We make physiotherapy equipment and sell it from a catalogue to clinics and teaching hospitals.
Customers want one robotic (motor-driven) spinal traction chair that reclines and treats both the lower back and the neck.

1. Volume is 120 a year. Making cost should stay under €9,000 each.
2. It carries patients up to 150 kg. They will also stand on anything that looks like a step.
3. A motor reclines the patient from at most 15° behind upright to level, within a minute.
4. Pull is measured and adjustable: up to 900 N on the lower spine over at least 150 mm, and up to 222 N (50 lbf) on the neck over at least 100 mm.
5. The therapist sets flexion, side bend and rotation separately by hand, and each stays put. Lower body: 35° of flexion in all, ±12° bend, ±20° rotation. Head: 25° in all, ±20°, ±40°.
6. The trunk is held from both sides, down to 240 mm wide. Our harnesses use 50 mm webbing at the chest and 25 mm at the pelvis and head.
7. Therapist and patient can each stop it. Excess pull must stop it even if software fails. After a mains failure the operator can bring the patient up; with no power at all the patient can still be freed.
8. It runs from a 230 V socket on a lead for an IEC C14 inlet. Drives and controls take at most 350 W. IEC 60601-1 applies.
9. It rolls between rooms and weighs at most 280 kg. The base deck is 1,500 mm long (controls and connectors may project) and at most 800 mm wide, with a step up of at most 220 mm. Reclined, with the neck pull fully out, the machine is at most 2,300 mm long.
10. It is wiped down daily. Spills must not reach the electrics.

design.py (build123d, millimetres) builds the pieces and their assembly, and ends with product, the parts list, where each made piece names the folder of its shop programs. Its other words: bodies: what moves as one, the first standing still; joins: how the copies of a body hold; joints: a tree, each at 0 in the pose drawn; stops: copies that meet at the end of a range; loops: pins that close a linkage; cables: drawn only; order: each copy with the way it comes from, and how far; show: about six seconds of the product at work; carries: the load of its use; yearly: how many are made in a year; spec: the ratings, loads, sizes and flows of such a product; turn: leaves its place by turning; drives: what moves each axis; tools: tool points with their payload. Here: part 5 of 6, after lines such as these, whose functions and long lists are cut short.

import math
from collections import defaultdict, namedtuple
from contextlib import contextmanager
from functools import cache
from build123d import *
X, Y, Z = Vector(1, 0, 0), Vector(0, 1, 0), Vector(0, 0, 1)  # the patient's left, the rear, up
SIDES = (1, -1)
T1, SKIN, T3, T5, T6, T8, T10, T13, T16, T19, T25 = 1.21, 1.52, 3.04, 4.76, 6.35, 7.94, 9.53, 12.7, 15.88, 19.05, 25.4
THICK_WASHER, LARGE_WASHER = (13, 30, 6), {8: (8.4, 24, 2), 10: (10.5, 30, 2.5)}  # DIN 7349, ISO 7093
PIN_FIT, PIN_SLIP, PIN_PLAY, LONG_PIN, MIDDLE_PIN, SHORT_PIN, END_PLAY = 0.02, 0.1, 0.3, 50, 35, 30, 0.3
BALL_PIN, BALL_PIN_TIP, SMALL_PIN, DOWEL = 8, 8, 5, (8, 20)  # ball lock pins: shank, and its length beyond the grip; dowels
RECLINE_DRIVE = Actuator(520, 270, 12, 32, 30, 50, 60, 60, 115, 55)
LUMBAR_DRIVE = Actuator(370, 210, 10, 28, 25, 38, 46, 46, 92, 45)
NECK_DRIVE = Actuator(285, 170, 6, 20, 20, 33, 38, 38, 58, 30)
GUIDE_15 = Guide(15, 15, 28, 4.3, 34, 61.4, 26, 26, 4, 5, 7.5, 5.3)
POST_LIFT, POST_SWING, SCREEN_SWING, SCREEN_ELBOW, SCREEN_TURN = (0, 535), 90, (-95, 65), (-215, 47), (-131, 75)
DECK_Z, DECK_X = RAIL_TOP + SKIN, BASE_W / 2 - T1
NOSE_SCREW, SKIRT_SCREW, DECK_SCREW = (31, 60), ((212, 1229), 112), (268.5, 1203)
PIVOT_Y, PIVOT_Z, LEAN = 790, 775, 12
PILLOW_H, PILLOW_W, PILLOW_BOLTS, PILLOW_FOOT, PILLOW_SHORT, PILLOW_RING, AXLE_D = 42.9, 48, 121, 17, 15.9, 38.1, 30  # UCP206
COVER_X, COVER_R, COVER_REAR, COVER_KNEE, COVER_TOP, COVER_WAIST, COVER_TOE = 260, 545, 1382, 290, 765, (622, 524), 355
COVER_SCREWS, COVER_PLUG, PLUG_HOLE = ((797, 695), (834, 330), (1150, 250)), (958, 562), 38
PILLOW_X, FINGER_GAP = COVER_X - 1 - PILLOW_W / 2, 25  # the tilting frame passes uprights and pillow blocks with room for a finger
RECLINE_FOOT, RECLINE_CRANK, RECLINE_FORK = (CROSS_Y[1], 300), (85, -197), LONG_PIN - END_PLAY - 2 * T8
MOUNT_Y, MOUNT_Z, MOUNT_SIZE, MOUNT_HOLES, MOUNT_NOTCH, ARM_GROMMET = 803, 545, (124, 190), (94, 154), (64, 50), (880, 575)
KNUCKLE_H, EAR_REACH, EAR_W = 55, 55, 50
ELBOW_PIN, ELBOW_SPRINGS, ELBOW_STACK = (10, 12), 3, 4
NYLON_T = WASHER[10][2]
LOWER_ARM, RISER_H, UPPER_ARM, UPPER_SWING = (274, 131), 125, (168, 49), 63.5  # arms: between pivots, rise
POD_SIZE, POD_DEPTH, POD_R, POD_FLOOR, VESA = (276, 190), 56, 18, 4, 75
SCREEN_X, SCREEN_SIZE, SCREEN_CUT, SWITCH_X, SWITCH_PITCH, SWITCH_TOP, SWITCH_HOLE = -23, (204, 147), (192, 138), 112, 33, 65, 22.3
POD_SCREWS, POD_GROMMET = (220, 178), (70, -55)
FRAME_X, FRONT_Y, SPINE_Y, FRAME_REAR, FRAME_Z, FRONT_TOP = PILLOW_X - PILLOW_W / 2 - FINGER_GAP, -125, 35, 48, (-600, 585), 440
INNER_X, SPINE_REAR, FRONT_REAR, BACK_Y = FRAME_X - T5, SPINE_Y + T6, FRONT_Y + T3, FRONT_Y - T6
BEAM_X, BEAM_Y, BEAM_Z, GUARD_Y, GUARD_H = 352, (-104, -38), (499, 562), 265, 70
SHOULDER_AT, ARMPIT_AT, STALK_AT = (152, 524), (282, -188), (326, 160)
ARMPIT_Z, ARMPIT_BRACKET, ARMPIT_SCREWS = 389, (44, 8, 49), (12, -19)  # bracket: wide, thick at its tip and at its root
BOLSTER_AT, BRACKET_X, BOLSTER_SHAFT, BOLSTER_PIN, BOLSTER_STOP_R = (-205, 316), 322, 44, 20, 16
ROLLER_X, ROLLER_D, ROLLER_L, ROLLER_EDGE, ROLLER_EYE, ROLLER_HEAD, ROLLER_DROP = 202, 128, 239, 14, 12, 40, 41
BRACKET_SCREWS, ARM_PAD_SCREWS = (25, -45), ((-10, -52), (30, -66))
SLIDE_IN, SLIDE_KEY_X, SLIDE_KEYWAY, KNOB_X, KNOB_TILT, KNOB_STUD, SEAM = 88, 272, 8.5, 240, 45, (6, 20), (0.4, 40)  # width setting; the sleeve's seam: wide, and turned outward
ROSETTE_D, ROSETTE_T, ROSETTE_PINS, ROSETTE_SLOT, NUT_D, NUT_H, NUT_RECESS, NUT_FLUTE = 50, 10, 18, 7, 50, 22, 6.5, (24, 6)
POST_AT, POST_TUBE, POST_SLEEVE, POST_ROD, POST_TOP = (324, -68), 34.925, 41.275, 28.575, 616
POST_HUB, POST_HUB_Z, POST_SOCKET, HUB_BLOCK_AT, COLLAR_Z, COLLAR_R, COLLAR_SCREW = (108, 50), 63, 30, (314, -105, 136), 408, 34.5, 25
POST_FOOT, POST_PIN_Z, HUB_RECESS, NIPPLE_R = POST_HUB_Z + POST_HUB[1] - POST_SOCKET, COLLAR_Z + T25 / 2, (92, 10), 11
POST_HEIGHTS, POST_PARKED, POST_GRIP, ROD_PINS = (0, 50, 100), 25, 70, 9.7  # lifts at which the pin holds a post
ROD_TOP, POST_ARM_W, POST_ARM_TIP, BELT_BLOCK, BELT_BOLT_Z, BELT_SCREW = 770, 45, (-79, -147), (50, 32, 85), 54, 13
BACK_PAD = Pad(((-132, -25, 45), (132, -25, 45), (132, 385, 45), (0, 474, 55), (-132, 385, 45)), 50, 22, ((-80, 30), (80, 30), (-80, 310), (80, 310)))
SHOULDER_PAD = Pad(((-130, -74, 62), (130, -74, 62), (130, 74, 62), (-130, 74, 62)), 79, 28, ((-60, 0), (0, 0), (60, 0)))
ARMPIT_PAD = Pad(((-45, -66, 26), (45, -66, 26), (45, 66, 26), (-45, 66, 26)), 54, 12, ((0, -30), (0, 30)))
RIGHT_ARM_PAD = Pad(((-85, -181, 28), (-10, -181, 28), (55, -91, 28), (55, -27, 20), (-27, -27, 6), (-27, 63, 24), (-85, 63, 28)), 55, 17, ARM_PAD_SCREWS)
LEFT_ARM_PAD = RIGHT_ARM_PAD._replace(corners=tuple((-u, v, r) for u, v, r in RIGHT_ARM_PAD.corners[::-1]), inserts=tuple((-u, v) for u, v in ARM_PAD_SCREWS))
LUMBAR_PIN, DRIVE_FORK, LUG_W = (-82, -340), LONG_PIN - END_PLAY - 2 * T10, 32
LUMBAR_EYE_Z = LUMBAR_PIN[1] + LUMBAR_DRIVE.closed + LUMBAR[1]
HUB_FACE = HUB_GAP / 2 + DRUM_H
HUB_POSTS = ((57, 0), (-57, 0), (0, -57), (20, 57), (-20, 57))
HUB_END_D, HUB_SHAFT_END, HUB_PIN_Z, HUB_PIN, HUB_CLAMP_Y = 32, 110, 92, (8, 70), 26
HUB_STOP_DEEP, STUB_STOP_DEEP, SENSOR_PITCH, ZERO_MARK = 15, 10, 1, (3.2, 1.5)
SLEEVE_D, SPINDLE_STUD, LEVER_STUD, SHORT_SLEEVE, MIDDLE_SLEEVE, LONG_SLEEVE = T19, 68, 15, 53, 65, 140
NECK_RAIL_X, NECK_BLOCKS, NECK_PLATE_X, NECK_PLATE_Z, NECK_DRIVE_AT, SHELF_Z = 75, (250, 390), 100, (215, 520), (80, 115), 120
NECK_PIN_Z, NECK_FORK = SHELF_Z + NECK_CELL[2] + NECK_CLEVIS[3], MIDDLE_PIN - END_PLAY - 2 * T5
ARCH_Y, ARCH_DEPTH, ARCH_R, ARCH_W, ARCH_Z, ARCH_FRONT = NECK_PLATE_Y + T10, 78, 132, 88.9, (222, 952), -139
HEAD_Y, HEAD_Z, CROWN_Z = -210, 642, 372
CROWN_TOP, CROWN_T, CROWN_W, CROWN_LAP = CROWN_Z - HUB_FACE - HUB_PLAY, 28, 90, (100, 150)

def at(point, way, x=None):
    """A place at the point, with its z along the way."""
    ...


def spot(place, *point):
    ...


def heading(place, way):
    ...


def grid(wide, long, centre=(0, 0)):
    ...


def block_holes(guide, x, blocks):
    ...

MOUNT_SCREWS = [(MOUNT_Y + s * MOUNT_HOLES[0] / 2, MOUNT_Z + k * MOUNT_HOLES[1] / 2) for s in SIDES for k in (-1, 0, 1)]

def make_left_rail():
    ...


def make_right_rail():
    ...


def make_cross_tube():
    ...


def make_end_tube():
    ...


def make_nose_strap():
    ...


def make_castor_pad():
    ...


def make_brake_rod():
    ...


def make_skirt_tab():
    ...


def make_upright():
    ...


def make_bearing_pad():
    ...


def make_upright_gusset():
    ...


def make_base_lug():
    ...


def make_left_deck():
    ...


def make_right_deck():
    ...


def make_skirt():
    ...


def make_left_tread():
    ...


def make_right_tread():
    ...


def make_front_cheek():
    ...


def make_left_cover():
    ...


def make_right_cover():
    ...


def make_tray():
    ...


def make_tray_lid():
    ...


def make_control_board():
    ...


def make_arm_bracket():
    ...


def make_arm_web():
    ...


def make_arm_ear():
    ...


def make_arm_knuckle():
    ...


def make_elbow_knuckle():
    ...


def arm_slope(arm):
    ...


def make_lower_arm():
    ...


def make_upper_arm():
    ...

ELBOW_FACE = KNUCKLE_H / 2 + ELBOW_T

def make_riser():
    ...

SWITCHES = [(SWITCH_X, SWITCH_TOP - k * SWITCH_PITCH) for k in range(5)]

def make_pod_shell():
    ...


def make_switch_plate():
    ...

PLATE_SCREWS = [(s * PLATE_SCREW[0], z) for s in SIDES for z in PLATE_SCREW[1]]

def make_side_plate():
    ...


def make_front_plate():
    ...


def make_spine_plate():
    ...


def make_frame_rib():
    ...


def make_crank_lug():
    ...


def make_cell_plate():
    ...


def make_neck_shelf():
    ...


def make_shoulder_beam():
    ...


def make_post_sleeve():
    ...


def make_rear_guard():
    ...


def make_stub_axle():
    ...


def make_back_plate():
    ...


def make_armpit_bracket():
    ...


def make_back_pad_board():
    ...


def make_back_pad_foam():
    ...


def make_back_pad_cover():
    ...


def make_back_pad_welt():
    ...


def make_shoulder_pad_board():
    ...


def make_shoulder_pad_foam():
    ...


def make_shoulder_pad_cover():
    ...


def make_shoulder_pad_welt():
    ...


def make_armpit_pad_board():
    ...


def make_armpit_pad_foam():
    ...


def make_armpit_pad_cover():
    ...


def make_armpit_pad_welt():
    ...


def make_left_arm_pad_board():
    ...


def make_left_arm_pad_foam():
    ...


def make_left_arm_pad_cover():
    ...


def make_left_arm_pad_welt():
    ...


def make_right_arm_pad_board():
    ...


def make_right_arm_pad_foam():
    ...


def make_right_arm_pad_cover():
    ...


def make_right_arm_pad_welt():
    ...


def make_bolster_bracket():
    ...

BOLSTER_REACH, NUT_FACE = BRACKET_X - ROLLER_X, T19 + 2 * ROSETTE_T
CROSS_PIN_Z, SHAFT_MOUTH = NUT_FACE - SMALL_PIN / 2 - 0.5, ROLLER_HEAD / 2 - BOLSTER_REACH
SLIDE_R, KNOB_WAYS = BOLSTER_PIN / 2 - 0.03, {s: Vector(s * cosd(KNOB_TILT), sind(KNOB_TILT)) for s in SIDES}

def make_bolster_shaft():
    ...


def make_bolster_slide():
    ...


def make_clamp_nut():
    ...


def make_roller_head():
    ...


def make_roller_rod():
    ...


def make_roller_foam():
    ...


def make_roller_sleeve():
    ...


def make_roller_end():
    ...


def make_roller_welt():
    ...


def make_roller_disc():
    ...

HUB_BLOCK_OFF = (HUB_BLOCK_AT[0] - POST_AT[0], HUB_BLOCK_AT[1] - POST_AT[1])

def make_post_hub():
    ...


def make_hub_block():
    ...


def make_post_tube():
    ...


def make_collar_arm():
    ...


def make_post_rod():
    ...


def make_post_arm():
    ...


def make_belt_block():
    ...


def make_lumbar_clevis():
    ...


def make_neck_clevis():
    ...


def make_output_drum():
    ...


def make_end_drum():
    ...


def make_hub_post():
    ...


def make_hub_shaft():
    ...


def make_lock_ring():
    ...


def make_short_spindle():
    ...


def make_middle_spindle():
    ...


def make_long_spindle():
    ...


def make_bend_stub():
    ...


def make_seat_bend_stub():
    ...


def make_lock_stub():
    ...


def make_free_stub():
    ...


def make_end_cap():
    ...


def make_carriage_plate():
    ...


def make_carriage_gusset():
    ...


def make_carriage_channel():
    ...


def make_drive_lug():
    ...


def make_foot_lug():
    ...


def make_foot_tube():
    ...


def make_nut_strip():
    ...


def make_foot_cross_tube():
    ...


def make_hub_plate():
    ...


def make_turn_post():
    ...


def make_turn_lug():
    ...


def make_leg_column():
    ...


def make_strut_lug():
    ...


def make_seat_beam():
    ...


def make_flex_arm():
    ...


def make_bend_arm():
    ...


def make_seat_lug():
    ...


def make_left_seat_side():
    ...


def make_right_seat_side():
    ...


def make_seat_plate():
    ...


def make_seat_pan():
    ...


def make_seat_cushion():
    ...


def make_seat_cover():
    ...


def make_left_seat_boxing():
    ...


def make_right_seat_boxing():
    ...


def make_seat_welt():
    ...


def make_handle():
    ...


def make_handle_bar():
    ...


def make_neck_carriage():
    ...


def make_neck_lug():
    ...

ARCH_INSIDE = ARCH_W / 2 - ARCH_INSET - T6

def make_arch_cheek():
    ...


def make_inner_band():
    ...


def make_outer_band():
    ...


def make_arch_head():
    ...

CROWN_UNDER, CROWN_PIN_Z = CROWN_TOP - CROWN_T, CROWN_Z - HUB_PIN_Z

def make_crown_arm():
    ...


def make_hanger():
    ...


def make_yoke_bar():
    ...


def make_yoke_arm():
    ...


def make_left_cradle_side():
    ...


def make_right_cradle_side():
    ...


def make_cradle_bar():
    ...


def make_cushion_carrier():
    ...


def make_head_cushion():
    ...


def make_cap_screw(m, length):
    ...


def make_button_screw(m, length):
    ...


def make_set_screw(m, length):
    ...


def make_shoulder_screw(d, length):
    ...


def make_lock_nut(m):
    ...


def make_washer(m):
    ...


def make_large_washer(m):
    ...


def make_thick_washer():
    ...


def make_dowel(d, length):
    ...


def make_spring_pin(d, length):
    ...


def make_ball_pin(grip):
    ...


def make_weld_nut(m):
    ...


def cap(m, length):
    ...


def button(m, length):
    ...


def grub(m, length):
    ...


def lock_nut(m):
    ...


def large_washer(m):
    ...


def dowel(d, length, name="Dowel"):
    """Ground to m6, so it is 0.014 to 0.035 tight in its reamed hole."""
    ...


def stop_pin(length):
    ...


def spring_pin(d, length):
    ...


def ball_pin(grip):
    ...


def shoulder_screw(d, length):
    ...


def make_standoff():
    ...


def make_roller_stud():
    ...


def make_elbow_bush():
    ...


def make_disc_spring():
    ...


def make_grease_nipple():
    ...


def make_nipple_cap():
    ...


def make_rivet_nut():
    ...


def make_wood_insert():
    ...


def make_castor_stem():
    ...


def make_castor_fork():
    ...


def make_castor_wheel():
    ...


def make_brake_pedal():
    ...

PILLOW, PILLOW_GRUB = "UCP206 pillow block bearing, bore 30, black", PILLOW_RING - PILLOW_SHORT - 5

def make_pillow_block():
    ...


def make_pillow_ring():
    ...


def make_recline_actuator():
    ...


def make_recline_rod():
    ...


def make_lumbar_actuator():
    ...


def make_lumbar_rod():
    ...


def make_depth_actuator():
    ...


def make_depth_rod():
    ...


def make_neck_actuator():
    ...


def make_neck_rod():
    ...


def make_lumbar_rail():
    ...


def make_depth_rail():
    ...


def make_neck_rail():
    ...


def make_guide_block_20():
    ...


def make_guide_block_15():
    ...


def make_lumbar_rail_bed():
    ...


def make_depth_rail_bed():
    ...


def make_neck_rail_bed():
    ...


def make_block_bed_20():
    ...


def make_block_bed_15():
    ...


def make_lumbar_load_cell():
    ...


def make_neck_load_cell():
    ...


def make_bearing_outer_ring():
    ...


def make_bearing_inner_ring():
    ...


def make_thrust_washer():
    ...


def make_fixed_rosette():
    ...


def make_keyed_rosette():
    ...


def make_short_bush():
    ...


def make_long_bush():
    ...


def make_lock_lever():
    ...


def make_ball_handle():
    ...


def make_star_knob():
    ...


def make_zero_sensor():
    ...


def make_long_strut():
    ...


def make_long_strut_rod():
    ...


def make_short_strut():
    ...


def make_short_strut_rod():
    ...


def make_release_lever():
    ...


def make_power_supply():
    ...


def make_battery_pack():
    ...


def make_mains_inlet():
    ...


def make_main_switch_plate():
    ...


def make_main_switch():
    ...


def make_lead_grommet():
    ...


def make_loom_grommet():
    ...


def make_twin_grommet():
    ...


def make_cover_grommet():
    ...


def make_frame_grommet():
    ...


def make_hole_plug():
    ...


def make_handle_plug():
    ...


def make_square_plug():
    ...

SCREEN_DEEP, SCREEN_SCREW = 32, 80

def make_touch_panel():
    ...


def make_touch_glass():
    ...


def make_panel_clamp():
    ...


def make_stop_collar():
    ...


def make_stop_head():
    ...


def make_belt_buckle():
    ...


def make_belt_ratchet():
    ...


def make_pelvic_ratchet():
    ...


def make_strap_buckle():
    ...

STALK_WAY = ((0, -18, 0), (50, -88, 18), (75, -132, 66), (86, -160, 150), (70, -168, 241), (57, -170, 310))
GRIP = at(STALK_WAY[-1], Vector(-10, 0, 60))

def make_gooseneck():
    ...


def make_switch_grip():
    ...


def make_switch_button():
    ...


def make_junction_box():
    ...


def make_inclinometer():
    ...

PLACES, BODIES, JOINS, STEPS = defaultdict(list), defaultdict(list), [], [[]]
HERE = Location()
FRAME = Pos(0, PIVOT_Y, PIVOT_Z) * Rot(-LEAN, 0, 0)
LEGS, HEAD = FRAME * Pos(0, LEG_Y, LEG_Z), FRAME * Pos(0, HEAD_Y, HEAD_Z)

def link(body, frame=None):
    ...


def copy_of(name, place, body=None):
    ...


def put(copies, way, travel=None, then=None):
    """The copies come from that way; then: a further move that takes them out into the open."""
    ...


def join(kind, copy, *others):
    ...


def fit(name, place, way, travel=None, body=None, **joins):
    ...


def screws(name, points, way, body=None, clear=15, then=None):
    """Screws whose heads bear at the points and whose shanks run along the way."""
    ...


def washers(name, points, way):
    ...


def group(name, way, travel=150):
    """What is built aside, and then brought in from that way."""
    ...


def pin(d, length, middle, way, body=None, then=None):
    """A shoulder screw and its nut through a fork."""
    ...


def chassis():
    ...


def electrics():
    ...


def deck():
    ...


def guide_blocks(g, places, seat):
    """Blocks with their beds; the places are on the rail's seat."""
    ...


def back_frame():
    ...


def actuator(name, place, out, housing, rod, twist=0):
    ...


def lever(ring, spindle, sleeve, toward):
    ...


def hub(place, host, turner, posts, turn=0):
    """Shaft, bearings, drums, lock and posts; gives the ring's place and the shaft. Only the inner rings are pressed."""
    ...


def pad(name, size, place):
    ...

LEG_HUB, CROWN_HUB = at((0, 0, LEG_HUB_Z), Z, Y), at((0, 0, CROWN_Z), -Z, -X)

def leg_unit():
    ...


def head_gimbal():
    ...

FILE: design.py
def head_unit():
    link("arch", FRAME)
    inner = fit("Inner band", HERE, -Y)
    cheeks = [fit("Arch cheek", (s * (ARCH_INSIDE + T6 / 2), 0, 0), s * X, weld=inner) for s in SIDES]
    outer = fit("Outer band", HERE, Y + Z, weld=cheeks)
    fit("Arch head", (0, HEAD_Y, HEAD_Z + CROWN_Z), -Y, weld=(*cheeks, inner, outer))
    plate = fit("Neck carriage", HERE, -Y, weld=inner)
    for s in SIDES:
        fit("Neck lug", at((NECK_DRIVE_AT[0] + s * (NECK_FORK + T5) / 2, NECK_DRIVE_AT[1], NECK_PIN_Z + NECK_DRIVE.closed), X, -Y), Y, weld=plate)
    for s in SIDES:
        guide_blocks(GUIDE_15, [at((s * NECK_RAIL_X, SPINE_REAR, z), Y, Z) for z in NECK_BLOCKS], plate)
        screws(cap(4, 14), [(x, ARCH_Y, z) for x, z in block_holes(GUIDE_15, s * NECK_RAIL_X, NECK_BLOCKS)], -Y)
    link("arch", HEAD)
    with group("crown hub", -Y):
        ring, shaft = hub(CROWN_HUB, "arch", "hanger", HUB_POSTS[:3])
    screws(cap(8, 120), [spot(CROWN_HUB, x, y, 9.5 - HUB_FACE) for x, y in HUB_POSTS], -Z)
    lever(ring, "Short spindle", SHORT_SLEEVE, Vector(0, 0.7, 0.7))
    with group("head gimbal", -Z, 60):
        arm = head_gimbal()
    fit(spring_pin(*HUB_PIN), at((0, 0, CROWN_PIN_Z), X), X, press=(arm, shaft))
    screws(cap(8, 45), [(CROWN_W / 2 - 20, -HUB_CLAMP_Y, CROWN_TOP - CROWN_T / 2)], -X)


def roller(place):
    rod = fit("Roller rod", place, Z)
    foam = fit("Roller foam", place, -Z, ROLLER_L, glue=rod)
    sleeve = fit("Roller sleeve", place * Pos(0, 0, ROLLER_EDGE), -Z, ROLLER_L, glue=foam)
    for z, out in ((ROLLER_L - ROLLER_EDGE, Z), (ROLLER_EDGE, -Z)):
        end = fit("Roller end", place * at((0, 0, z), out), out, sew=sleeve)
        fit("Roller welt", place * at((0, 0, z), out), out, sew=end)
    fit("Roller disc", place * at((0, 0, 0), -Z), -Z)
    washers(large_washer(8), [spot(place, 0, 0, -T3)], -Z)
    screws(button(8, 20), [spot(place, 0, 0, -T3 - LARGE_WASHER[8][2])], Z)


def bolster(s, hand, size):
    place, name, axis = Pos(0, *BOLSTER_AT), f"{hand.lower()} bolster", at((s * BRACKET_X, 0, 0), s * X, s * Y)
    link("back", FRAME * place)
    with group(name, -Y):
        with group(f"{hand} arm pad", Z):
            pad(f"{hand} arm pad", size, at((s * BRACKET_X, 0, 0), -s * X, -s * Y))
        bracket = fit("Bolster bracket", (s * (BRACKET_X + T19 / 2), 0, 0), s * X)
        screws(button(6, 30), [(s * (BRACKET_X + T19), y, z) for y, z in ARM_PAD_SCREWS], -s * X)
        for k in SIDES:
            fit(dowel(SMALL_PIN, 20), axis * Pos(k * ROSETTE_PINS, 0, T19 - 13), s * X, press=bracket)
        link(name)
        with group(f"{hand} roller", -s * X):
            shaft = fit("Bolster shaft", axis, Z)
            fit(stop_pin(20), axis * Pos(0, -BOLSTER_STOP_R, -STUB_STOP_DEEP), s * X, press=shaft)
            link(f"{hand.lower()} roller")
            fit("Bolster slide", axis * Pos(0, 0, -BOLSTER_REACH), -s * X, 120)
            fit(dowel(*DOWEL), axis * at((0, -BOLSTER_SHAFT / 2, SLIDE_KEY_X - BRACKET_X), Y), -Z, body=name, press=shaft)
            knob = heading(axis, KNOB_WAYS[s])
            screws("Star knob", [X * s * KNOB_X + knob * (SLIDE_R + KNOB_STUD[1])], -knob, name)
            fit("Roller head", (s * ROLLER_X, 0, 0), -s * X)
            screws(button(8, 25), [(s * ROLLER_X, -ROLLER_HEAD / 2, 0)], Y)
            fit("Roller stud", (s * ROLLER_X, 0, 17 - ROLLER_DROP), -Z)
            with group(f"{hand} roll", -Z):
                roller(Pos(s * ROLLER_X, 0, -ROLLER_DROP - ROLLER_L) * Rot(0, 0, 180 + s * SEAM[1]))
        link(name)
        put([copy_of("Fixed rosette", axis * Pos(0, 0, T19), "back"), copy_of("Keyed rosette", axis * Pos(0, 0, T19 + ROSETTE_T))], s * X)
        fit(dowel(SMALL_PIN, 30), axis * at((-15, 0, CROSS_PIN_Z), X), -Y, press=shaft)
        down = Vector(0, -0.2, -1).normalized()
        nut = at((s * (BRACKET_X + NUT_FACE), 0, 0), s * X, down)
        fit("Clamp nut", nut, s * X)
        screws("Ball handle", [spot(nut, NUT_D / 2, 0, NUT_H / 2 + 2)], -down)
    link("back", FRAME)
    screws(cap(8, 20), [(s * (BRACKET_X + T19 / 2), FRONT_Y, BOLSTER_AT[1] + z) for z in BRACKET_SCREWS], -Y)


def trunk():
    link("back", FRAME)
    with group("back rest", -Y):
        fit("Back plate", HERE, Y)
        for s in SIDES:
            fit("Armpit bracket", (s * ARMPIT_AT[0], ARMPIT_AT[1], ARMPIT_Z), -Y)
            screws(cap(8, 25), [(s * ARMPIT_AT[0] + k * ARMPIT_SCREWS[0], FRONT_Y, ARMPIT_Z + ARMPIT_SCREWS[1]) for k in SIDES], -Y)
        with group("back pad", -Y):
            pad("Back pad", BACK_PAD, at((0, BACK_Y, 0), -Y, X))
        screws(button(6, 18), [(x, FRONT_Y, z) for x, z in BACK_PAD.inserts], -Y)
        for s in SIDES:
            with group(f"armpit pad {s}", Z):
                pad("Armpit pad", ARMPIT_PAD, Pos(s * ARMPIT_AT[0], ARMPIT_AT[1], ARMPIT_Z))
            screws(button(6, 20), [(s * ARMPIT_AT[0] + u, ARMPIT_AT[1] + v, ARMPIT_Z - ARMPIT_BRACKET[1]) for u, v in ARMPIT_PAD.inserts], Z)
    screws(button(8, 20), [(x, BACK_Y, z) for x, z in PLATE_SCREWS], Y)
    for s, hand, size in zip(SIDES, ("Left", "Right"), (LEFT_ARM_PAD, RIGHT_ARM_PAD)):
        bolster(s, hand, size)
        with group(f"shoulder pad {s}", -Y):
            pad("Shoulder pad", SHOULDER_PAD, at((s * SHOULDER_AT[0], BEAM_Y[0], SHOULDER_AT[1]), -Y, X))
        screws(button(6, 14), [(s * SHOULDER_AT[0] + u, BEAM_Y[0] + T3, SHOULDER_AT[1]) for u, _ in SHOULDER_PAD.inserts], -Y, clear=72, then=Z * 200)
    stalk = Pos(STALK_AT[0], BACK_Y, STALK_AT[1])
    put([copy_of("Gooseneck", stalk), *[copy_of(name, stalk * at(STALK_WAY[-1], heading(GRIP, Z), Vector(60, -25, 10))) for name in ("Switch grip", "Switch button")]], -Y, 20, X * 200)
    fit(lock_nut(10), at((STALK_AT[0], FRONT_Y, STALK_AT[1]), Y), Y)
    fit("Frame grommet", at((INNER_X, LUMBAR_PIN[0], LUMBAR_EYE_Z), X), X, snap="Side plate-1")

def belt_post(s, hand):
    link("back", FRAME * Pos(s * POST_AT[0], POST_AT[1], 0))
    block = Vector(s * HUB_BLOCK_OFF[0], HUB_BLOCK_OFF[1])
    with group(f"{hand} post hub", Y):
        socket_at = at((0, 0, POST_HUB_Z), Z, -s * X)
        fit("Post hub", socket_at, Z)
        put([copy_of(name, socket_at * at((-NIPPLE_R, 0, HUB_RECESS[1]), -Z)) for name in ("Grease nipple", "Nipple cap")], -Z)
        fit("Hub block", Pos(block) * Pos(0, 0, POST_HUB_Z + POST_HUB[1]), Z)
        screws(cap(8, 50), [block + Z * (POST_HUB_Z + HUB_RECESS[1])], Z)
    screws(button(8, 20), [(block.X, BACK_Y - POST_AT[1], HUB_BLOCK_AT[2])], Y)
    fit("Post tube", (0, 0, POST_FOOT), Z)
    screws(grub(8, 16), [(s * (POST_TUBE / 2 + 16), 0, POST_PIN_Z)], -s * X)
    with group(f"{hand} post", Z, POST_LIFT[1]):
        link(f"{hand.lower()} post")
        tip, top = Vector(s * POST_ARM_TIP[0], POST_ARM_TIP[1], ROD_TOP), ROD_TOP + T19
        rod = fit("Post rod", (0, 0, ROD_TOP), Z)
        for k in SIDES:
            fit(dowel(SMALL_PIN, 20), (0, k * ROD_PINS, ROD_TOP - 11), Z, press=rod)
        fit("Post arm", at((0, 0, ROD_TOP + T19 / 2), s * Z, s * X), Z)
        screws(button(10, 35), [(0, 0, top)], -Z)
        fit("Belt block", tuple(tip + Z * T19), Z)
        screws(button(6, 30), [tip + X * k * BELT_SCREW for k in SIDES], Z)
        bolt = tip + Z * (T19 + BELT_BOLT_Z)
        fit("Belt buckle", tuple(bolt - Y * BELT_BLOCK[1] / 2), -Y)
        fit("Belt ratchet", tuple(bolt + Y * BELT_BLOCK[1] / 2), Y)
        screws(cap(8, 50), [bolt + Y * (BELT_BLOCK[1] / 2 + 4)], -Y)
    fit(ball_pin(POST_GRIP), at((0, COLLAR_R, POST_PIN_Z), Y), Y, body=f"{hand.lower()} pin")


CRANK_PIN, FOOT_PIN = spot(FRAME, 0, *RECLINE_CRANK), Vector(0, *RECLINE_FOOT)
PUSH = (CRANK_PIN - FOOT_PIN).normalized()


def tilting_frame():
    link("back", HERE)
    with group("tilting frame", Z):
        back_frame()
        with group("leg unit", -Z):
            leg_unit()
        link("back", FRAME)
        pin(LUMBAR_DRIVE.pin, LONG_PIN, (0, LUMBAR_PIN[0], LUMBAR_EYE_Z), X)
        link("base", HERE)
        for s in SIDES:
            centre = (s * PILLOW_X, PIVOT_Y, PIVOT_Z)
            put([copy_of("Pillow block", centre), copy_of("Pillow ring", at(centre, s * X, s * Y), "back")], s * X)
            screws(grub(6, 6), [(s * (PILLOW_X + PILLOW_GRUB), PIVOT_Y, PIVOT_Z + AXLE_D / 2 + 6 - 0.01)], -Z, "back")
    for s in SIDES:
        feet = [Vector(s * PILLOW_X, PIVOT_Y + k * PILLOW_BOLTS / 2, PIVOT_Z - PILLOW_H + PILLOW_FOOT) for k in SIDES]
        put([copy_of("Thick washer", Pos(point)) for point in feet], Z, 10, s * X * 150)
        screws(cap(12, 35), [point + Z * THICK_WASHER[2] for point in feet], -Z, then=s * X * 150)
    put(actuator("Recline", at(FOOT_PIN, PUSH, X.cross(PUSH)), (CRANK_PIN - FOOT_PIN).length - RECLINE_DRIVE.closed, "recline actuator", "recline rod"), PUSH.cross(X), 120, Y * 600)
    for point, body in ((FOOT_PIN, "base"), (CRANK_PIN, "back")):
        pin(RECLINE_DRIVE.pin, LONG_PIN, point, X, body, Vector(0, 700, 150))


def neck():
    link("back", FRAME)
    with group("head unit", Z, 450):
        head_unit()
    link("back", FRAME)
    put(actuator("Neck", at((*NECK_DRIVE_AT, NECK_PIN_Z), Z, -Y), 0, "neck actuator", "neck rod"), Y, 300)
    for z, length, body in ((NECK_PIN_Z, SHORT_PIN, "back"), (NECK_PIN_Z + NECK_DRIVE.closed, MIDDLE_PIN, "arch")):
        pin(NECK_DRIVE.pin, length, (*NECK_DRIVE_AT, z), -X, body, Y * 250)


MOUNT = Vector(-COVER_X - T3, MOUNT_Y, MOUNT_Z)
SHOULDER_PIVOT = at(MOUNT - X * (T6 + EAR_REACH), Z, -X)
ELBOW = SHOULDER_PIVOT * Pos(LOWER_ARM[0], 0, LOWER_ARM[1])
RISER_TOP = ELBOW * Pos(0, 0, ELBOW_FACE + RISER_H + KNUCKLE_H / 2) * Rot(0, 0, UPPER_SWING)
WRIST = Pos(spot(RISER_TOP, UPPER_ARM[0], 0, UPPER_ARM[1]))
POD = WRIST * Pos(0, -EAR_REACH - T5 - T3 - POD_DEPTH, 0)
EAR_Z = KNUCKLE_H / 2 + NYLON_T + T6 / 2
ARM_TIES = [(name.lower(), f"{name}-1", [root * Pos(arm[0] / 2, 0, arm[1] / 2) * Rot(0, -arm_slope(arm), 0) * Pos(s * apart, 0, 0) * Rot(roll, 0, 0) for s in (-1, 1)])
            for name, root, arm, apart, roll in (("Lower arm", SHOULDER_PIVOT, LOWER_ARM, 70, 0), ("Upper arm", RISER_TOP, UPPER_ARM, 20, 180))]


def arm_link(name, arm, place, far):
    first = fit("Arm knuckle", place, Z)
    tube = fit(name, place * Pos(arm[0] / 2, 0, arm[1] / 2) * Rot(0, -arm_slope(arm), 0), Z, weld=first)
    return first, fit(far, place * Pos(arm[0], 0, arm[1]) * Rot(0, 0, 180), Z, weld=tube)


def friction_washers(place, way):
    put([copy_of("Friction washer", place * at((0, 0, s * KNUCKLE_H / 2), s * Z)) for s in SIDES], way)


def pivot_bolt(place):
    screws(cap(10, 85), [spot(place, 0, 0, EAR_Z + T6 / 2)], -Z)
    fit(lock_nut(10), place * at((0, 0, -EAR_Z - T6 / 2), -Z), -Z)


def pod():
    link("pod", POD)
    fit("Pod shell", HERE, -Y)
    face = at((SCREEN_X, 0, 0), -Y, X)
    join("glue", *put([copy_of(name, face) for name in ("Touch panel", "Touch glass")], -Y))
    fit("Panel clamp", face, Y)
    screws(button(4, 8), [spot(face, s * SCREEN_SCREW, 0, -SCREEN_DEEP - 2) for s in SIDES], -Y)
    fit("Switch plate", HERE, -Y)
    for k, (x, z) in enumerate(SWITCHES):
        face, (collar, knob, rear) = at((x, -T1, z), -Y, X), ("Selector bezel", "Selector knob", "Selector contacts") if k else ("Stop collar", "Stop head", "Stop contacts")
        put([copy_of(collar, face), copy_of(knob, face)], -Y)
        fit(rear, face * Pos(0, 0, -T1 - POD_FLOOR), Y)
    with group("pod lid", Y):
        plate = fit("Pod plate", (0, POD_DEPTH + T3 + T5, 0), Y)
        for s in SIDES:
            fit("Arm ear", at((0, POD_DEPTH + T3 + T5 + EAR_REACH, s * EAR_Z), Z, Y), Y, weld=plate)
        fit("Pod lid", (0, POD_DEPTH, 0), -Y)
        screws(button(4, 14), [(x, POD_DEPTH + T3 + T5, z) for x, z in grid(VESA, VESA)], -Y)
        washers(lock_nut(4), [(x, POD_DEPTH, z) for x, z in grid(VESA, VESA)], -Y)
        fit("Pod grommet", at((POD_GROMMET[0], POD_DEPTH, POD_GROMMET[1]), Y), Y)
    screws(button(4, 12), [(x, POD_DEPTH + T3, z) for x, z in grid(*POD_SCREWS)], -Y)


def covers_and_screen():
    link("base", HERE)
    for s, hand in zip(SIDES, ("Left", "Right")):
        fit(f"{hand} cover", (s * (COVER_X + T3 / 2), 0, 0), s * X, 150)
        screws("Cover screw M5x10", [(s * (COVER_X + T3), y, z) for y, z in COVER_SCREWS], -s * X)
        screws(button(5, 12), [(s * DECK_SCREW[0], DECK_SCREW[1], DECK_Z)], -Z)
    fit("Hole plug", at((COVER_X + T3, *COVER_PLUG), X), X, snap="Left cover-1")
    fit("Cover grommet", at((T3 - COVER_X, *ARM_GROMMET), -X), -X)
    with group("arm bracket", -X):
        bracket = fit("Arm bracket", tuple(MOUNT), X)
        web = fit("Arm web", SHOULDER_PIVOT, -X, weld=bracket)
        for s in SIDES:
            fit("Arm ear", SHOULDER_PIVOT * Pos(0, 0, s * EAR_Z), -X, weld=(bracket, web))
    screws(button(6, 20), [(MOUNT.X - T6, y, z) for y, z in MOUNT_SCREWS], X)
    with group("lower arm", -X):
        link("lower arm")
        _, elbow = arm_link("Lower arm", LOWER_ARM, SHOULDER_PIVOT, "Elbow knuckle")
        for s in SIDES:
            fit("Elbow bush", ELBOW * at((0, 0, s * KNUCKLE_H / 2), s * Z), s * Z, press=elbow)
    link("base")
    friction_washers(SHOULDER_PIVOT, -Y)
    pivot_bolt(SHOULDER_PIVOT)
    link("upper arm")
    with group("upper arm", Z):
        root, _ = arm_link("Upper arm", UPPER_ARM, RISER_TOP, "Arm knuckle")
        fit("Riser", ELBOW * Pos(0, 0, ELBOW_FACE), -Z, weld=root)
        screws(cap(10, 70), [spot(RISER_TOP, 0, 0, KNUCKLE_H / 2)], -Z)
    top = -ELBOW_FACE - LARGE_WASHER[10][2]
    washers(large_washer(10), [spot(ELBOW, 0, 0, -ELBOW_FACE)], -Z)
    for k in range(ELBOW_SPRINGS):  # face to face; the screw is tight on its shoulder, so swinging can't wind it in or out
        fit("Disc spring", ELBOW * at((0, 0, top - (k + k % 2) * ELBOW_STACK / ELBOW_SPRINGS), Z if k % 2 else -Z), -Z)
    screws(shoulder_screw(*ELBOW_PIN), [spot(ELBOW, 0, 0, top - ELBOW_STACK)], Z, clear=25)
    with group("pod", -Y):
        pod()
    link("pod", HERE)
    friction_washers(WRIST, -X)
    pivot_bolt(WRIST)
    for body, tube, places in ARM_TIES:
        for place in places:
            tie = copy_of("Arm tie", place, body)
            STEPS[-1].append({"put": [tie], "in_place": "tied"})
            join("tie", tie, tube)


chassis()
electrics()
deck()
tilting_frame()
trunk()
neck()
for sense, hand in zip(SIDES, ("Left", "Right")):
    belt_post(sense, hand)
covers_and_screen()

if __name__ == "__main__":
    assembly = Compound(children=[
        *[place * make_left_rail() for place in PLACES["Left rail"]],  # Left rail
        *[place * make_right_rail() for place in PLACES["Right rail"]],  # Right rail
        *[place * make_cross_tube() for place in PLACES["Cross tube"]],  # Cross tube
        *[place * make_end_tube() for place in PLACES["End tube"]],  # End tube
        *[place * make_nose_strap() for place in PLACES["Nose strap"]],  # Nose strap
        *[place * make_castor_pad() for place in PLACES["Castor pad"]],  # Castor pad
        *[place * make_skirt_tab() for place in PLACES["Skirt tab"]],  # Skirt tab
        *[place * make_upright() for place in PLACES["Upright"]],  # Upright
        *[place * make_bearing_pad() for place in PLACES["Bearing pad"]],  # Bearing pad
        *[place * make_upright_gusset() for place in PLACES["Upright gusset"]],  # Upright gusset
        *[place * make_front_cheek() for place in PLACES["Front cheek"]],  # Front cheek
        *[place * make_base_lug() for place in PLACES["Base lug"]],  # Base lug
        *[place * make_weld_nut(6) for place in PLACES["Weld nut M6"]],  # Weld nut M6
        *[place * make_rivet_nut() for place in PLACES["Rivet nut"]],  # Rivet nut
        *[place * make_button_screw(5, 8) for place in PLACES["Button screw M5x8"]],  # Button screw M5x8
        *[place * make_square_plug() for place in PLACES["Square plug"]],  # Square plug
        *[place * make_castor_stem() for place in PLACES["Castor stem"]],  # Castor stem
        *[place * make_castor_fork() for place in PLACES["Castor fork"]],  # Castor fork
        *[place * make_castor_wheel() for place in PLACES["Castor wheel"]],  # Castor wheel
        *[place * make_cap_screw(8, 20) for place in PLACES["Cap screw M8x20"]],  # Cap screw M8x20
        *[place * make_tray() for place in PLACES["Tray"]],  # Tray
        *[place * make_standoff() for place in PLACES["Standoff"]],  # Standoff
        *[place * make_lead_grommet() for place in PLACES["Lead grommet"]],  # Lead grommet
        *[place * make_battery_pack() for place in PLACES["Battery pack"]],  # Battery pack
        *[place * make_button_screw(4, 8) for place in PLACES["Button screw M4x8"]],  # Button screw M4x8
        *[place * make_power_supply() for place in PLACES["Power supply"]],  # Power supply
        *[place * make_button_screw(4, 6) for place in PLACES["Button screw M4x6"]],  # Button screw M4x6
        *[place * make_control_board() for place in PLACES["Control board"]],  # Control board
        *[place * make_button_screw(3, 6) for place in PLACES["Button screw M3x6"]],  # Button screw M3x6
        *[place * make_button_screw(4, 10) for place in PLACES["Button screw M4x10"]],  # Button screw M4x10
        *[place * make_lock_nut(4) for place in PLACES["Lock nut M4"]],  # Lock nut M4
        *[place * make_tray_lid() for place in PLACES["Tray lid"]],  # Tray lid
        *[place * make_twin_grommet() for place in PLACES["Twin grommet"]],  # Twin grommet
        *[place * make_loom_grommet() for place in PLACES["Loom grommet"]],  # Loom grommet
        *[place * make_button_screw(5, 14) for place in PLACES["Button screw M5x14"]],  # Button screw M5x14
        *[place * make_left_deck() for place in PLACES["Left deck"]],  # Left deck
        *[place * make_skirt() for place in PLACES["Skirt"]],  # Skirt
        *[place * make_left_tread() for place in PLACES["Left tread"]],  # Left tread
        *[place * make_brake_rod() for place in PLACES["Brake rod"]],  # Brake rod
        *[place * make_spring_pin(4, 24) for place in PLACES["Spring pin 4x24"]],  # Spring pin 4x24
        *[place * make_brake_pedal() for place in PLACES["Brake pedal"]],  # Brake pedal
        *[place * make_right_deck() for place in PLACES["Right deck"]],  # Right deck
        *[place * make_right_tread() for place in PLACES["Right tread"]],  # Right tread
        *[place * make_mains_inlet() for place in PLACES["Mains inlet"]],  # Mains inlet
        *[place * make_button_screw(3, 10) for place in PLACES["Button screw M3x10"]],  # Button screw M3x10
        *[place * make_lock_nut(3) for place in PLACES["Lock nut M3"]],  # Lock nut M3
        *[place * make_main_switch() for place in PLACES["Main switch"]],  # Main switch
        *[place * make_main_switch_plate() for place in PLACES["Main switch plate"]],  # Main switch plate
        *[place * make_spine_plate() for place in PLACES["Spine plate"]],  # Spine plate
        *[place * make_side_plate() for place in PLACES["Side plate"]],  # Side plate
        *[place * make_cell_plate() for place in PLACES["Cell plate"]],  # Cell plate
        *[place * make_front_plate() for place in PLACES["Front plate"]],  # Front plate
        *[place * make_weld_nut(8) for place in PLACES["Weld nut M8"]],  # Weld nut M8
        *[place * make_frame_rib() for place in PLACES["Frame rib"]],  # Frame rib
        *[place * make_crank_lug() for place in PLACES["Crank lug"]],  # Crank lug
        *[place * make_neck_shelf() for place in PLACES["Neck shelf"]],  # Neck shelf
        *[place * make_shoulder_beam() for place in PLACES["Shoulder beam"]],  # Shoulder beam
        *[place * make_post_sleeve() for place in PLACES["Post sleeve"]],  # Post sleeve
        *[place * make_rear_guard() for place in PLACES["Rear guard"]],  # Rear guard
        *[place * make_stub_axle() for place in PLACES["Stub axle"]],  # Stub axle
        *[place * make_cap_screw(8, 16) for place in PLACES["Cap screw M8x16"]],  # Cap screw M8x16
        *[place * make_collar_arm() for place in PLACES["Collar arm"]],  # Collar arm
        *[place * make_lumbar_rail_bed() for place in PLACES["Lumbar rail bed"]],  # Lumbar rail bed
        *[place * make_lumbar_rail() for place in PLACES["Lumbar rail"]],  # Lumbar rail
        *[place * make_cap_screw(5, 16) for place in PLACES["Cap screw M5x16"]],  # Cap screw M5x16
        *[place * make_neck_rail_bed() for place in PLACES["Neck rail bed"]],  # Neck rail bed
        *[place * make_neck_rail() for place in PLACES["Neck rail"]],  # Neck rail
        *[place * make_cap_screw(4, 16) for place in PLACES["Cap screw M4x16"]],  # Cap screw M4x16
        *[place * make_junction_box() for place in PLACES["Junction box"]],  # Junction box
        *[place * make_inclinometer() for place in PLACES["Inclinometer"]],  # Inclinometer
        *[place * make_lumbar_load_cell() for place in PLACES["Lumbar load cell"]],  # Lumbar load cell
        *[place * make_lumbar_clevis() for place in PLACES["Lumbar clevis"]],  # Lumbar clevis
        *[place * make_cap_screw(12, 25) for place in PLACES["Cap screw M12x25"]],  # Cap screw M12x25
        *[place * make_neck_load_cell() for place in PLACES["Neck load cell"]],  # Neck load cell
        *[place * make_neck_clevis() for place in PLACES["Neck clevis"]],  # Neck clevis
        *[place * make_carriage_plate() for place in PLACES["Carriage plate"]],  # Carriage plate
        *[place * make_carriage_channel() for place in PLACES["Carriage channel"]],  # Carriage channel
        *[place * make_carriage_gusset() for place in PLACES["Carriage gusset"]],  # Carriage gusset
        *[place * make_drive_lug() for place in PLACES["Drive lug"]],  # Drive lug
        *[place * make_block_bed_20() for place in PLACES["Block bed 20"]],  # Block bed 20
        *[place * make_guide_block_20() for place in PLACES["Guide block 20"]],  # Guide block 20
        *[place * make_cap_screw(5, 10) for place in PLACES["Cap screw M5x10"]],  # Cap screw M5x10
        *[place * make_lumbar_actuator() for place in PLACES["Lumbar actuator"]],  # Lumbar actuator
        *[place * make_lumbar_rod() for place in PLACES["Lumbar rod"]],  # Lumbar rod
        *[place * make_shoulder_screw(10, 50) for place in PLACES["Shoulder screw 10x50"]],  # Shoulder screw 10x50
        *[place * make_lock_nut(8) for place in PLACES["Lock nut M8"]],  # Lock nut M8
        *[place * make_depth_actuator() for place in PLACES["Depth actuator"]],  # Depth actuator
        *[place * make_depth_rod() for place in PLACES["Depth rod"]],  # Depth rod
        *[place * make_foot_tube() for place in PLACES["Foot tube"]],  # Foot tube
        *[place * make_foot_cross_tube() for place in PLACES["Foot cross tube"]],  # Foot cross tube
        *[place * make_hub_plate() for place in PLACES["Hub plate"]],  # Hub plate
        *[place * make_foot_lug() for place in PLACES["Foot lug"]],  # Foot lug
        *[place * make_turn_post() for place in PLACES["Turn post"]],  # Turn post
        *[place * make_turn_lug() for place in PLACES["Turn lug"]],  # Turn lug
        *[place * make_nut_strip() for place in PLACES["Nut strip"]],  # Nut strip
        *[place * make_depth_rail_bed() for place in PLACES["Depth rail bed"]],  # Depth rail bed
        *[place * make_depth_rail() for place in PLACES["Depth rail"]],  # Depth rail
        *[place * make_cap_screw(5, 20) for place in PLACES["Cap screw M5x20"]],  # Cap screw M5x20
        *[place * make_hub_shaft() for place in PLACES["Hub shaft"]],  # Hub shaft
        *[place * make_bearing_outer_ring() for place in PLACES["Bearing outer ring"]],  # Bearing outer ring
        *[place * make_bearing_inner_ring() for place in PLACES["Bearing inner ring"]],  # Bearing inner ring
        *[place * make_output_drum() for place in PLACES["Output drum"]],  # Output drum
        *[place * make_lock_ring() for place in PLACES["Lock ring"]],  # Lock ring
        *[place * make_cap_screw(8, 45) for place in PLACES["Cap screw M8x45"]],  # Cap screw M8x45
        *[place * make_zero_sensor() for place in PLACES["Zero sensor"]],  # Zero sensor
        *[place * make_hub_post() for place in PLACES["Hub post"]],  # Hub post
        *[place * make_end_drum() for place in PLACES["End drum"]],  # End drum
        *[place * make_cap_screw(8, 140) for place in PLACES["Cap screw M8x140"]],  # Cap screw M8x140
        *[place * make_middle_spindle() for place in PLACES["Middle spindle"]],  # Middle spindle
        *[place * make_lock_lever() for place in PLACES["Lock lever"]],  # Lock lever
        *[place * make_leg_column() for place in PLACES["Leg column"]],  # Leg column
        *[place * make_dowel(6, 20) for place in PLACES["Stop pin 6x20"]],  # Stop pin 6x20
        *[place * make_long_bush() for place in PLACES["Long bush"]],  # Long bush
        *[place * make_strut_lug() for place in PLACES["Strut lug"]],  # Strut lug
        *[place * make_long_strut() for place in PLACES["Long strut"]],  # Long strut
        *[place * make_long_strut_rod() for place in PLACES["Long strut rod"]],  # Long strut rod
        *[place * make_shoulder_screw(10, 35) for place in PLACES["Shoulder screw 10x35"]],  # Shoulder screw 10x35
        *[place * make_seat_beam() for place in PLACES["Seat beam"]],  # Seat beam
        *[place * make_dowel(8, 20) for place in PLACES["Dowel 8x20"]],  # Dowel 8x20
        *[place * make_seat_bend_stub() for place in PLACES["Seat bend stub"]],  # Seat bend stub
        *[place * make_cap_screw(6, 20) for place in PLACES["Cap screw M6x20"]],  # Cap screw M6x20
        *[place * make_lock_stub() for place in PLACES["Lock stub"]],  # Lock stub
        *[place * make_flex_arm() for place in PLACES["Flex arm"]],  # Flex arm
        *[place * make_cap_screw(10, 35) for place in PLACES["Cap screw M10x35"]],  # Cap screw M10x35
        *[place * make_bend_arm() for place in PLACES["Bend arm"]],  # Bend arm
        *[place * make_cap_screw(8, 65) for place in PLACES["Cap screw M8x65"]],  # Cap screw M8x65
        *[place * make_short_strut() for place in PLACES["Short strut"]],  # Short strut
        *[place * make_short_strut_rod() for place in PLACES["Short strut rod"]],  # Short strut rod
        *[place * make_thrust_washer() for place in PLACES["Thrust washer"]],  # Thrust washer
        *[place * make_end_cap() for place in PLACES["End cap"]],  # End cap
        *[place * make_button_screw(6, 20) for place in PLACES["Button screw M6x20"]],  # Button screw M6x20
        *[place * make_long_spindle() for place in PLACES["Long spindle"]],  # Long spindle
        *[place * make_spring_pin(8, 70) for place in PLACES["Spring pin 8x70"]],  # Spring pin 8x70
        *[place * make_cap_screw(8, 35) for place in PLACES["Cap screw M8x35"]],  # Cap screw M8x35
        *[place * make_left_seat_side() for place in PLACES["Left seat side"]],  # Left seat side
        *[place * make_short_bush() for place in PLACES["Short bush"]],  # Short bush
        *[place * make_right_seat_side() for place in PLACES["Right seat side"]],  # Right seat side
        *[place * make_seat_lug() for place in PLACES["Seat lug"]],  # Seat lug
        *[place * make_seat_plate() for place in PLACES["Seat plate"]],  # Seat plate
        *[place * make_cap_screw(8, 25) for place in PLACES["Cap screw M8x25"]],  # Cap screw M8x25
        *[place * make_seat_pan() for place in PLACES["Seat pan"]],  # Seat pan
        *[place * make_handle_bar() for place in PLACES["Handle bar"]],  # Handle bar
        *[place * make_handle() for place in PLACES["Handle"]],  # Handle
        *[place * make_release_lever() for place in PLACES["Release lever"]],  # Release lever
        *[place * make_handle_plug() for place in PLACES["Handle plug"]],  # Handle plug
        *[place * make_seat_cushion() for place in PLACES["Seat cushion"]],  # Seat cushion
        *[place * make_seat_cover() for place in PLACES["Seat cover"]],  # Seat cover
        *[place * make_left_seat_boxing() for place in PLACES["Left seat boxing"]],  # Left seat boxing
        *[place * make_right_seat_boxing() for place in PLACES["Right seat boxing"]],  # Right seat boxing
        *[place * make_seat_welt() for place in PLACES["Seat welt"]],  # Seat welt
        *[place * make_cap_screw(8, 30) for place in PLACES["Cap screw M8x30"]],  # Cap screw M8x30
        *[place * make_pelvic_ratchet() for place in PLACES["Pelvic ratchet"]],  # Pelvic ratchet
        *[place * make_button_screw(8, 40) for place in PLACES["Button screw M8x40"]],  # Button screw M8x40
        *[place * make_short_spindle() for place in PLACES["Short spindle"]],  # Short spindle
        *[place * make_pillow_block() for place in PLACES["Pillow block"]],  # Pillow block
        *[place * make_pillow_ring() for place in PLACES["Pillow ring"]],  # Pillow ring
        *[place * make_set_screw(6, 6) for place in PLACES["Set screw M6x6"]],  # Set screw M6x6
        *[place * make_thick_washer() for place in PLACES["Thick washer"]],  # Thick washer
        *[place * make_cap_screw(12, 35) for place in PLACES["Cap screw M12x35"]],  # Cap screw M12x35
        *[place * make_recline_actuator() for place in PLACES["Recline actuator"]],  # Recline actuator
        *[place * make_recline_rod() for place in PLACES["Recline rod"]],  # Recline rod
        *[place * make_shoulder_screw(12, 50) for place in PLACES["Shoulder screw 12x50"]],  # Shoulder screw 12x50
        *[place * make_lock_nut(10) for place in PLACES["Lock nut M10"]],  # Lock nut M10
        *[place * make_back_plate() for place in PLACES["Back plate"]],  # Back plate
        *[place * make_armpit_bracket() for place in PLACES["Armpit bracket"]],  # Armpit bracket
        *[place * make_back_pad_board() for place in PLACES["Back pad board"]],  # Back pad board
        *[place * make_wood_insert() for place in PLACES["Wood insert"]],  # Wood insert
        *[place * make_back_pad_foam() for place in PLACES["Back pad foam"]],  # Back pad foam
        *[place * make_back_pad_cover() for place in PLACES["Back pad cover"]],  # Back pad cover
        *[place * make_back_pad_welt() for place in PLACES["Back pad welt"]],  # Back pad welt
        *[place * make_button_screw(6, 18) for place in PLACES["Button screw M6x18"]],  # Button screw M6x18
        *[place * make_armpit_pad_board() for place in PLACES["Armpit pad board"]],  # Armpit pad board
        *[place * make_armpit_pad_foam() for place in PLACES["Armpit pad foam"]],  # Armpit pad foam
        *[place * make_armpit_pad_cover() for place in PLACES["Armpit pad cover"]],  # Armpit pad cover
        *[place * make_armpit_pad_welt() for place in PLACES["Armpit pad welt"]],  # Armpit pad welt
        *[place * make_button_screw(8, 20) for place in PLACES["Button screw M8x20"]],  # Button screw M8x20
        *[place * make_left_arm_pad_board() for place in PLACES["Left arm pad board"]],  # Left arm pad board
        *[place * make_left_arm_pad_foam() for place in PLACES["Left arm pad foam"]],  # Left arm pad foam
        *[place * make_left_arm_pad_cover() for place in PLACES["Left arm pad cover"]],  # Left arm pad cover
        *[place * make_left_arm_pad_welt() for place in PLACES["Left arm pad welt"]],  # Left arm pad welt
        *[place * make_bolster_bracket() for place in PLACES["Bolster bracket"]],  # Bolster bracket
        *[place * make_button_screw(6, 30) for place in PLACES["Button screw M6x30"]],  # Button screw M6x30
        *[place * make_dowel(5, 20) for place in PLACES["Dowel 5x20"]],  # Dowel 5x20
        *[place * make_bolster_shaft() for place in PLACES["Bolster shaft"]],  # Bolster shaft
        *[place * make_bolster_slide() for place in PLACES["Bolster slide"]],  # Bolster slide
        *[place * make_star_knob() for place in PLACES["Star knob"]],  # Star knob
        *[place * make_roller_head() for place in PLACES["Roller head"]],  # Roller head
        *[place * make_button_screw(8, 25) for place in PLACES["Button screw M8x25"]],  # Button screw M8x25
        *[place * make_roller_stud() for place in PLACES["Roller stud"]],  # Roller stud
        *[place * make_roller_rod() for place in PLACES["Roller rod"]],  # Roller rod
        *[place * make_roller_foam() for place in PLACES["Roller foam"]],  # Roller foam
        *[place * make_roller_sleeve() for place in PLACES["Roller sleeve"]],  # Roller sleeve
        *[place * make_roller_end() for place in PLACES["Roller end"]],  # Roller end
        *[place * make_roller_welt() for place in PLACES["Roller welt"]],  # Roller welt
        *[place * make_roller_disc() for place in PLACES["Roller disc"]],  # Roller disc
        *[place * make_large_washer(8) for place in PLACES["Large washer M8"]],  # Large washer M8
        *[place * make_fixed_rosette() for place in PLACES["Fixed rosette"]],  # Fixed rosette
        *[place * make_keyed_rosette() for place in PLACES["Keyed rosette"]],  # Keyed rosette
        *[place * make_dowel(5, 30) for place in PLACES["Dowel 5x30"]],  # Dowel 5x30
        *[place * make_clamp_nut() for place in PLACES["Clamp nut"]],  # Clamp nut
        *[place * make_ball_handle() for place in PLACES["Ball handle"]],  # Ball handle
        *[place * make_shoulder_pad_board() for place in PLACES["Shoulder pad board"]],  # Shoulder pad board
        *[place * make_shoulder_pad_foam() for place in PLACES["Shoulder pad foam"]],  # Shoulder pad foam
        *[place * make_shoulder_pad_cover() for place in PLACES["Shoulder pad cover"]],  # Shoulder pad cover
        *[place * make_shoulder_pad_welt() for place in PLACES["Shoulder pad welt"]],  # Shoulder pad welt
        *[place * make_button_screw(6, 14) for place in PLACES["Button screw M6x14"]],  # Button screw M6x14
        *[place * make_right_arm_pad_board() for place in PLACES["Right arm pad board"]],  # Right arm pad board
        *[place * make_right_arm_pad_foam() for place in PLACES["Right arm pad foam"]],  # Right arm pad foam
        *[place * make_right_arm_pad_cover() for place in PLACES["Right arm pad cover"]],  # Right arm pad cover
        *[place * make_right_arm_pad_welt() for place in PLACES["Right arm pad welt"]],  # Right arm pad welt
        *[place * make_gooseneck() for place in PLACES["Gooseneck"]],  # Gooseneck
        *[place * make_switch_grip() for place in PLACES["Switch grip"]],  # Switch grip
        *[place * make_switch_button() for place in PLACES["Switch button"]],  # Switch button
        *[place * make_frame_grommet() for place in PLACES["Frame grommet"]],  # Frame grommet
        *[place * make_inner_band() for place in PLACES["Inner band"]],  # Inner band
        *[place * make_arch_cheek() for place in PLACES["Arch cheek"]],  # Arch cheek
        *[place * make_outer_band() for place in PLACES["Outer band"]],  # Outer band
        *[place * make_arch_head() for place in PLACES["Arch head"]],  # Arch head
        *[place * make_neck_carriage() for place in PLACES["Neck carriage"]],  # Neck carriage
        *[place * make_neck_lug() for place in PLACES["Neck lug"]],  # Neck lug
        *[place * make_block_bed_15() for place in PLACES["Block bed 15"]],  # Block bed 15
        *[place * make_guide_block_15() for place in PLACES["Guide block 15"]],  # Guide block 15
        *[place * make_cap_screw(4, 14) for place in PLACES["Cap screw M4x14"]],  # Cap screw M4x14
        *[place * make_cap_screw(8, 120) for place in PLACES["Cap screw M8x120"]],  # Cap screw M8x120
        *[place * make_hanger() for place in PLACES["Hanger"]],  # Hanger
        *[place * make_crown_arm() for place in PLACES["Crown arm"]],  # Crown arm
        *[place * make_cushion_carrier() for place in PLACES["Cushion carrier"]],  # Cushion carrier
        *[place * make_head_cushion() for place in PLACES["Head cushion"]],  # Head cushion
        *[place * make_strap_buckle() for place in PLACES["Strap buckle"]],  # Strap buckle
        *[place * make_button_screw(5, 12) for place in PLACES["Button screw M5x12"]],  # Button screw M5x12
        *[place * make_cradle_bar() for place in PLACES["Cradle bar"]],  # Cradle bar
        *[place * make_left_cradle_side() for place in PLACES["Left cradle side"]],  # Left cradle side
        *[place * make_button_screw(6, 25) for place in PLACES["Button screw M6x25"]],  # Button screw M6x25
        *[place * make_cap_screw(6, 18) for place in PLACES["Cap screw M6x18"]],  # Cap screw M6x18
        *[place * make_right_cradle_side() for place in PLACES["Right cradle side"]],  # Right cradle side
        *[place * make_free_stub() for place in PLACES["Free stub"]],  # Free stub
        *[place * make_yoke_bar() for place in PLACES["Yoke bar"]],  # Yoke bar
        *[place * make_bend_stub() for place in PLACES["Bend stub"]],  # Bend stub
        *[place * make_yoke_arm() for place in PLACES["Yoke arm"]],  # Yoke arm
        *[place * make_neck_actuator() for place in PLACES["Neck actuator"]],  # Neck actuator
        *[place * make_neck_rod() for place in PLACES["Neck rod"]],  # Neck rod
        *[place * make_shoulder_screw(6, 30) for place in PLACES["Shoulder screw 6x30"]],  # Shoulder screw 6x30
        *[place * make_lock_nut(5) for place in PLACES["Lock nut M5"]],  # Lock nut M5
        *[place * make_shoulder_screw(6, 35) for place in PLACES["Shoulder screw 6x35"]],  # Shoulder screw 6x35
        *[place * make_post_hub() for place in PLACES["Post hub"]],  # Post hub
        *[place * make_grease_nipple() for place in PLACES["Grease nipple"]],  # Grease nipple
        *[place * make_nipple_cap() for place in PLACES["Nipple cap"]],  # Nipple cap
        *[place * make_hub_block() for place in PLACES["Hub block"]],  # Hub block

        *[place * make_cap_screw(8, 50) for place in PLACES["Cap screw M8x50"]],  # Cap screw M8x50
        *[place * make_post_tube() for place in PLACES["Post tube"]],  # Post tube
        *[place * make_set_screw(8, 16) for place in PLACES["Set screw M8x16"]],  # Set screw M8x16
        *[place * make_post_rod() for place in PLACES["Post rod"]],  # Post rod
        *[place * make_post_arm() for place in PLACES["Post arm"]],  # Post arm
        *[place * make_button_screw(10, 35) for place in PLACES["Button screw M10x35"]],  # Button screw M10x35
        *[place * make_belt_block() for place in PLACES["Belt block"]],  # Belt block
        *[place * make_belt_buckle() for place in PLACES["Belt buckle"]],  # Belt buckle
        *[place * make_belt_ratchet() for place in PLACES["Belt ratchet"]],  # Belt ratchet
        *[place * make_ball_pin(70) for place in PLACES["Ball lock pin 8x70"]],  # Ball lock pin 8x70
        *[place * make_left_cover() for place in PLACES["Left cover"]],  # Left cover
        *[place * make_button_screw(5, 10) for place in PLACES["Cover screw M5x10"]],  # Cover screw M5x10
        *[place * make_right_cover() for place in PLACES["Right cover"]],  # Right cover
        *[place * make_hole_plug() for place in PLACES["Hole plug"]],  # Hole plug
        *[place * make_cover_grommet() for place in PLACES["Cover grommet"]],  # Cover grommet
        *[place * make_arm_bracket() for place in PLACES["Arm bracket"]],  # Arm bracket
        *[place * make_arm_web() for place in PLACES["Arm web"]],  # Arm web
        *[place * make_arm_ear() for place in PLACES["Arm ear"]],  # Arm ear
        *[place * make_arm_knuckle() for place in PLACES["Arm knuckle"]],  # Arm knuckle
        *[place * make_lower_arm() for place in PLACES["Lower arm"]],  # Lower arm
        *[place * make_elbow_knuckle() for place in PLACES["Elbow knuckle"]],  # Elbow knuckle
        *[place * make_elbow_bush() for place in PLACES["Elbow bush"]],  # Elbow bush
        *[place * make_washer(10) for place in PLACES["Friction washer"]],  # Friction washer
        *[place * make_cap_screw(10, 85) for place in PLACES["Cap screw M10x85"]],  # Cap screw M10x85
        *[place * make_upper_arm() for place in PLACES["Upper arm"]],  # Upper arm
        *[place * make_riser() for place in PLACES["Riser"]],  # Riser
        *[place * make_cap_screw(10, 70) for place in PLACES["Cap screw M10x70"]],  # Cap screw M10x70
        *[place * make_large_washer(10) for place in PLACES["Large washer M10"]],  # Large washer M10
        *[place * make_disc_spring() for place in PLACES["Disc spring"]],  # Disc spring
        *[place * make_shoulder_screw(10, 12) for place in PLACES["Shoulder screw 10x12"]],  # Shoulder screw 10x12
        *[place * make_pod_shell() for place in PLACES["Pod shell"]],  # Pod shell
        *[place * make_touch_panel() for place in PLACES["Touch panel"]],  # Touch panel
        *[place * make_touch_glass() for place in PLACES["Touch glass"]],  # Touch glass
        *[place * make_panel_clamp() for place in PLACES["Panel clamp"]],  # Panel clamp
        *[place * make_switch_plate() for place in PLACES["Switch plate"]],  # Switch plate
        *[place * make_stop_collar() for place in PLACES["Stop collar"]],  # Stop collar
        *[place * make_stop_head() for place in PLACES["Stop head"]],  # Stop head
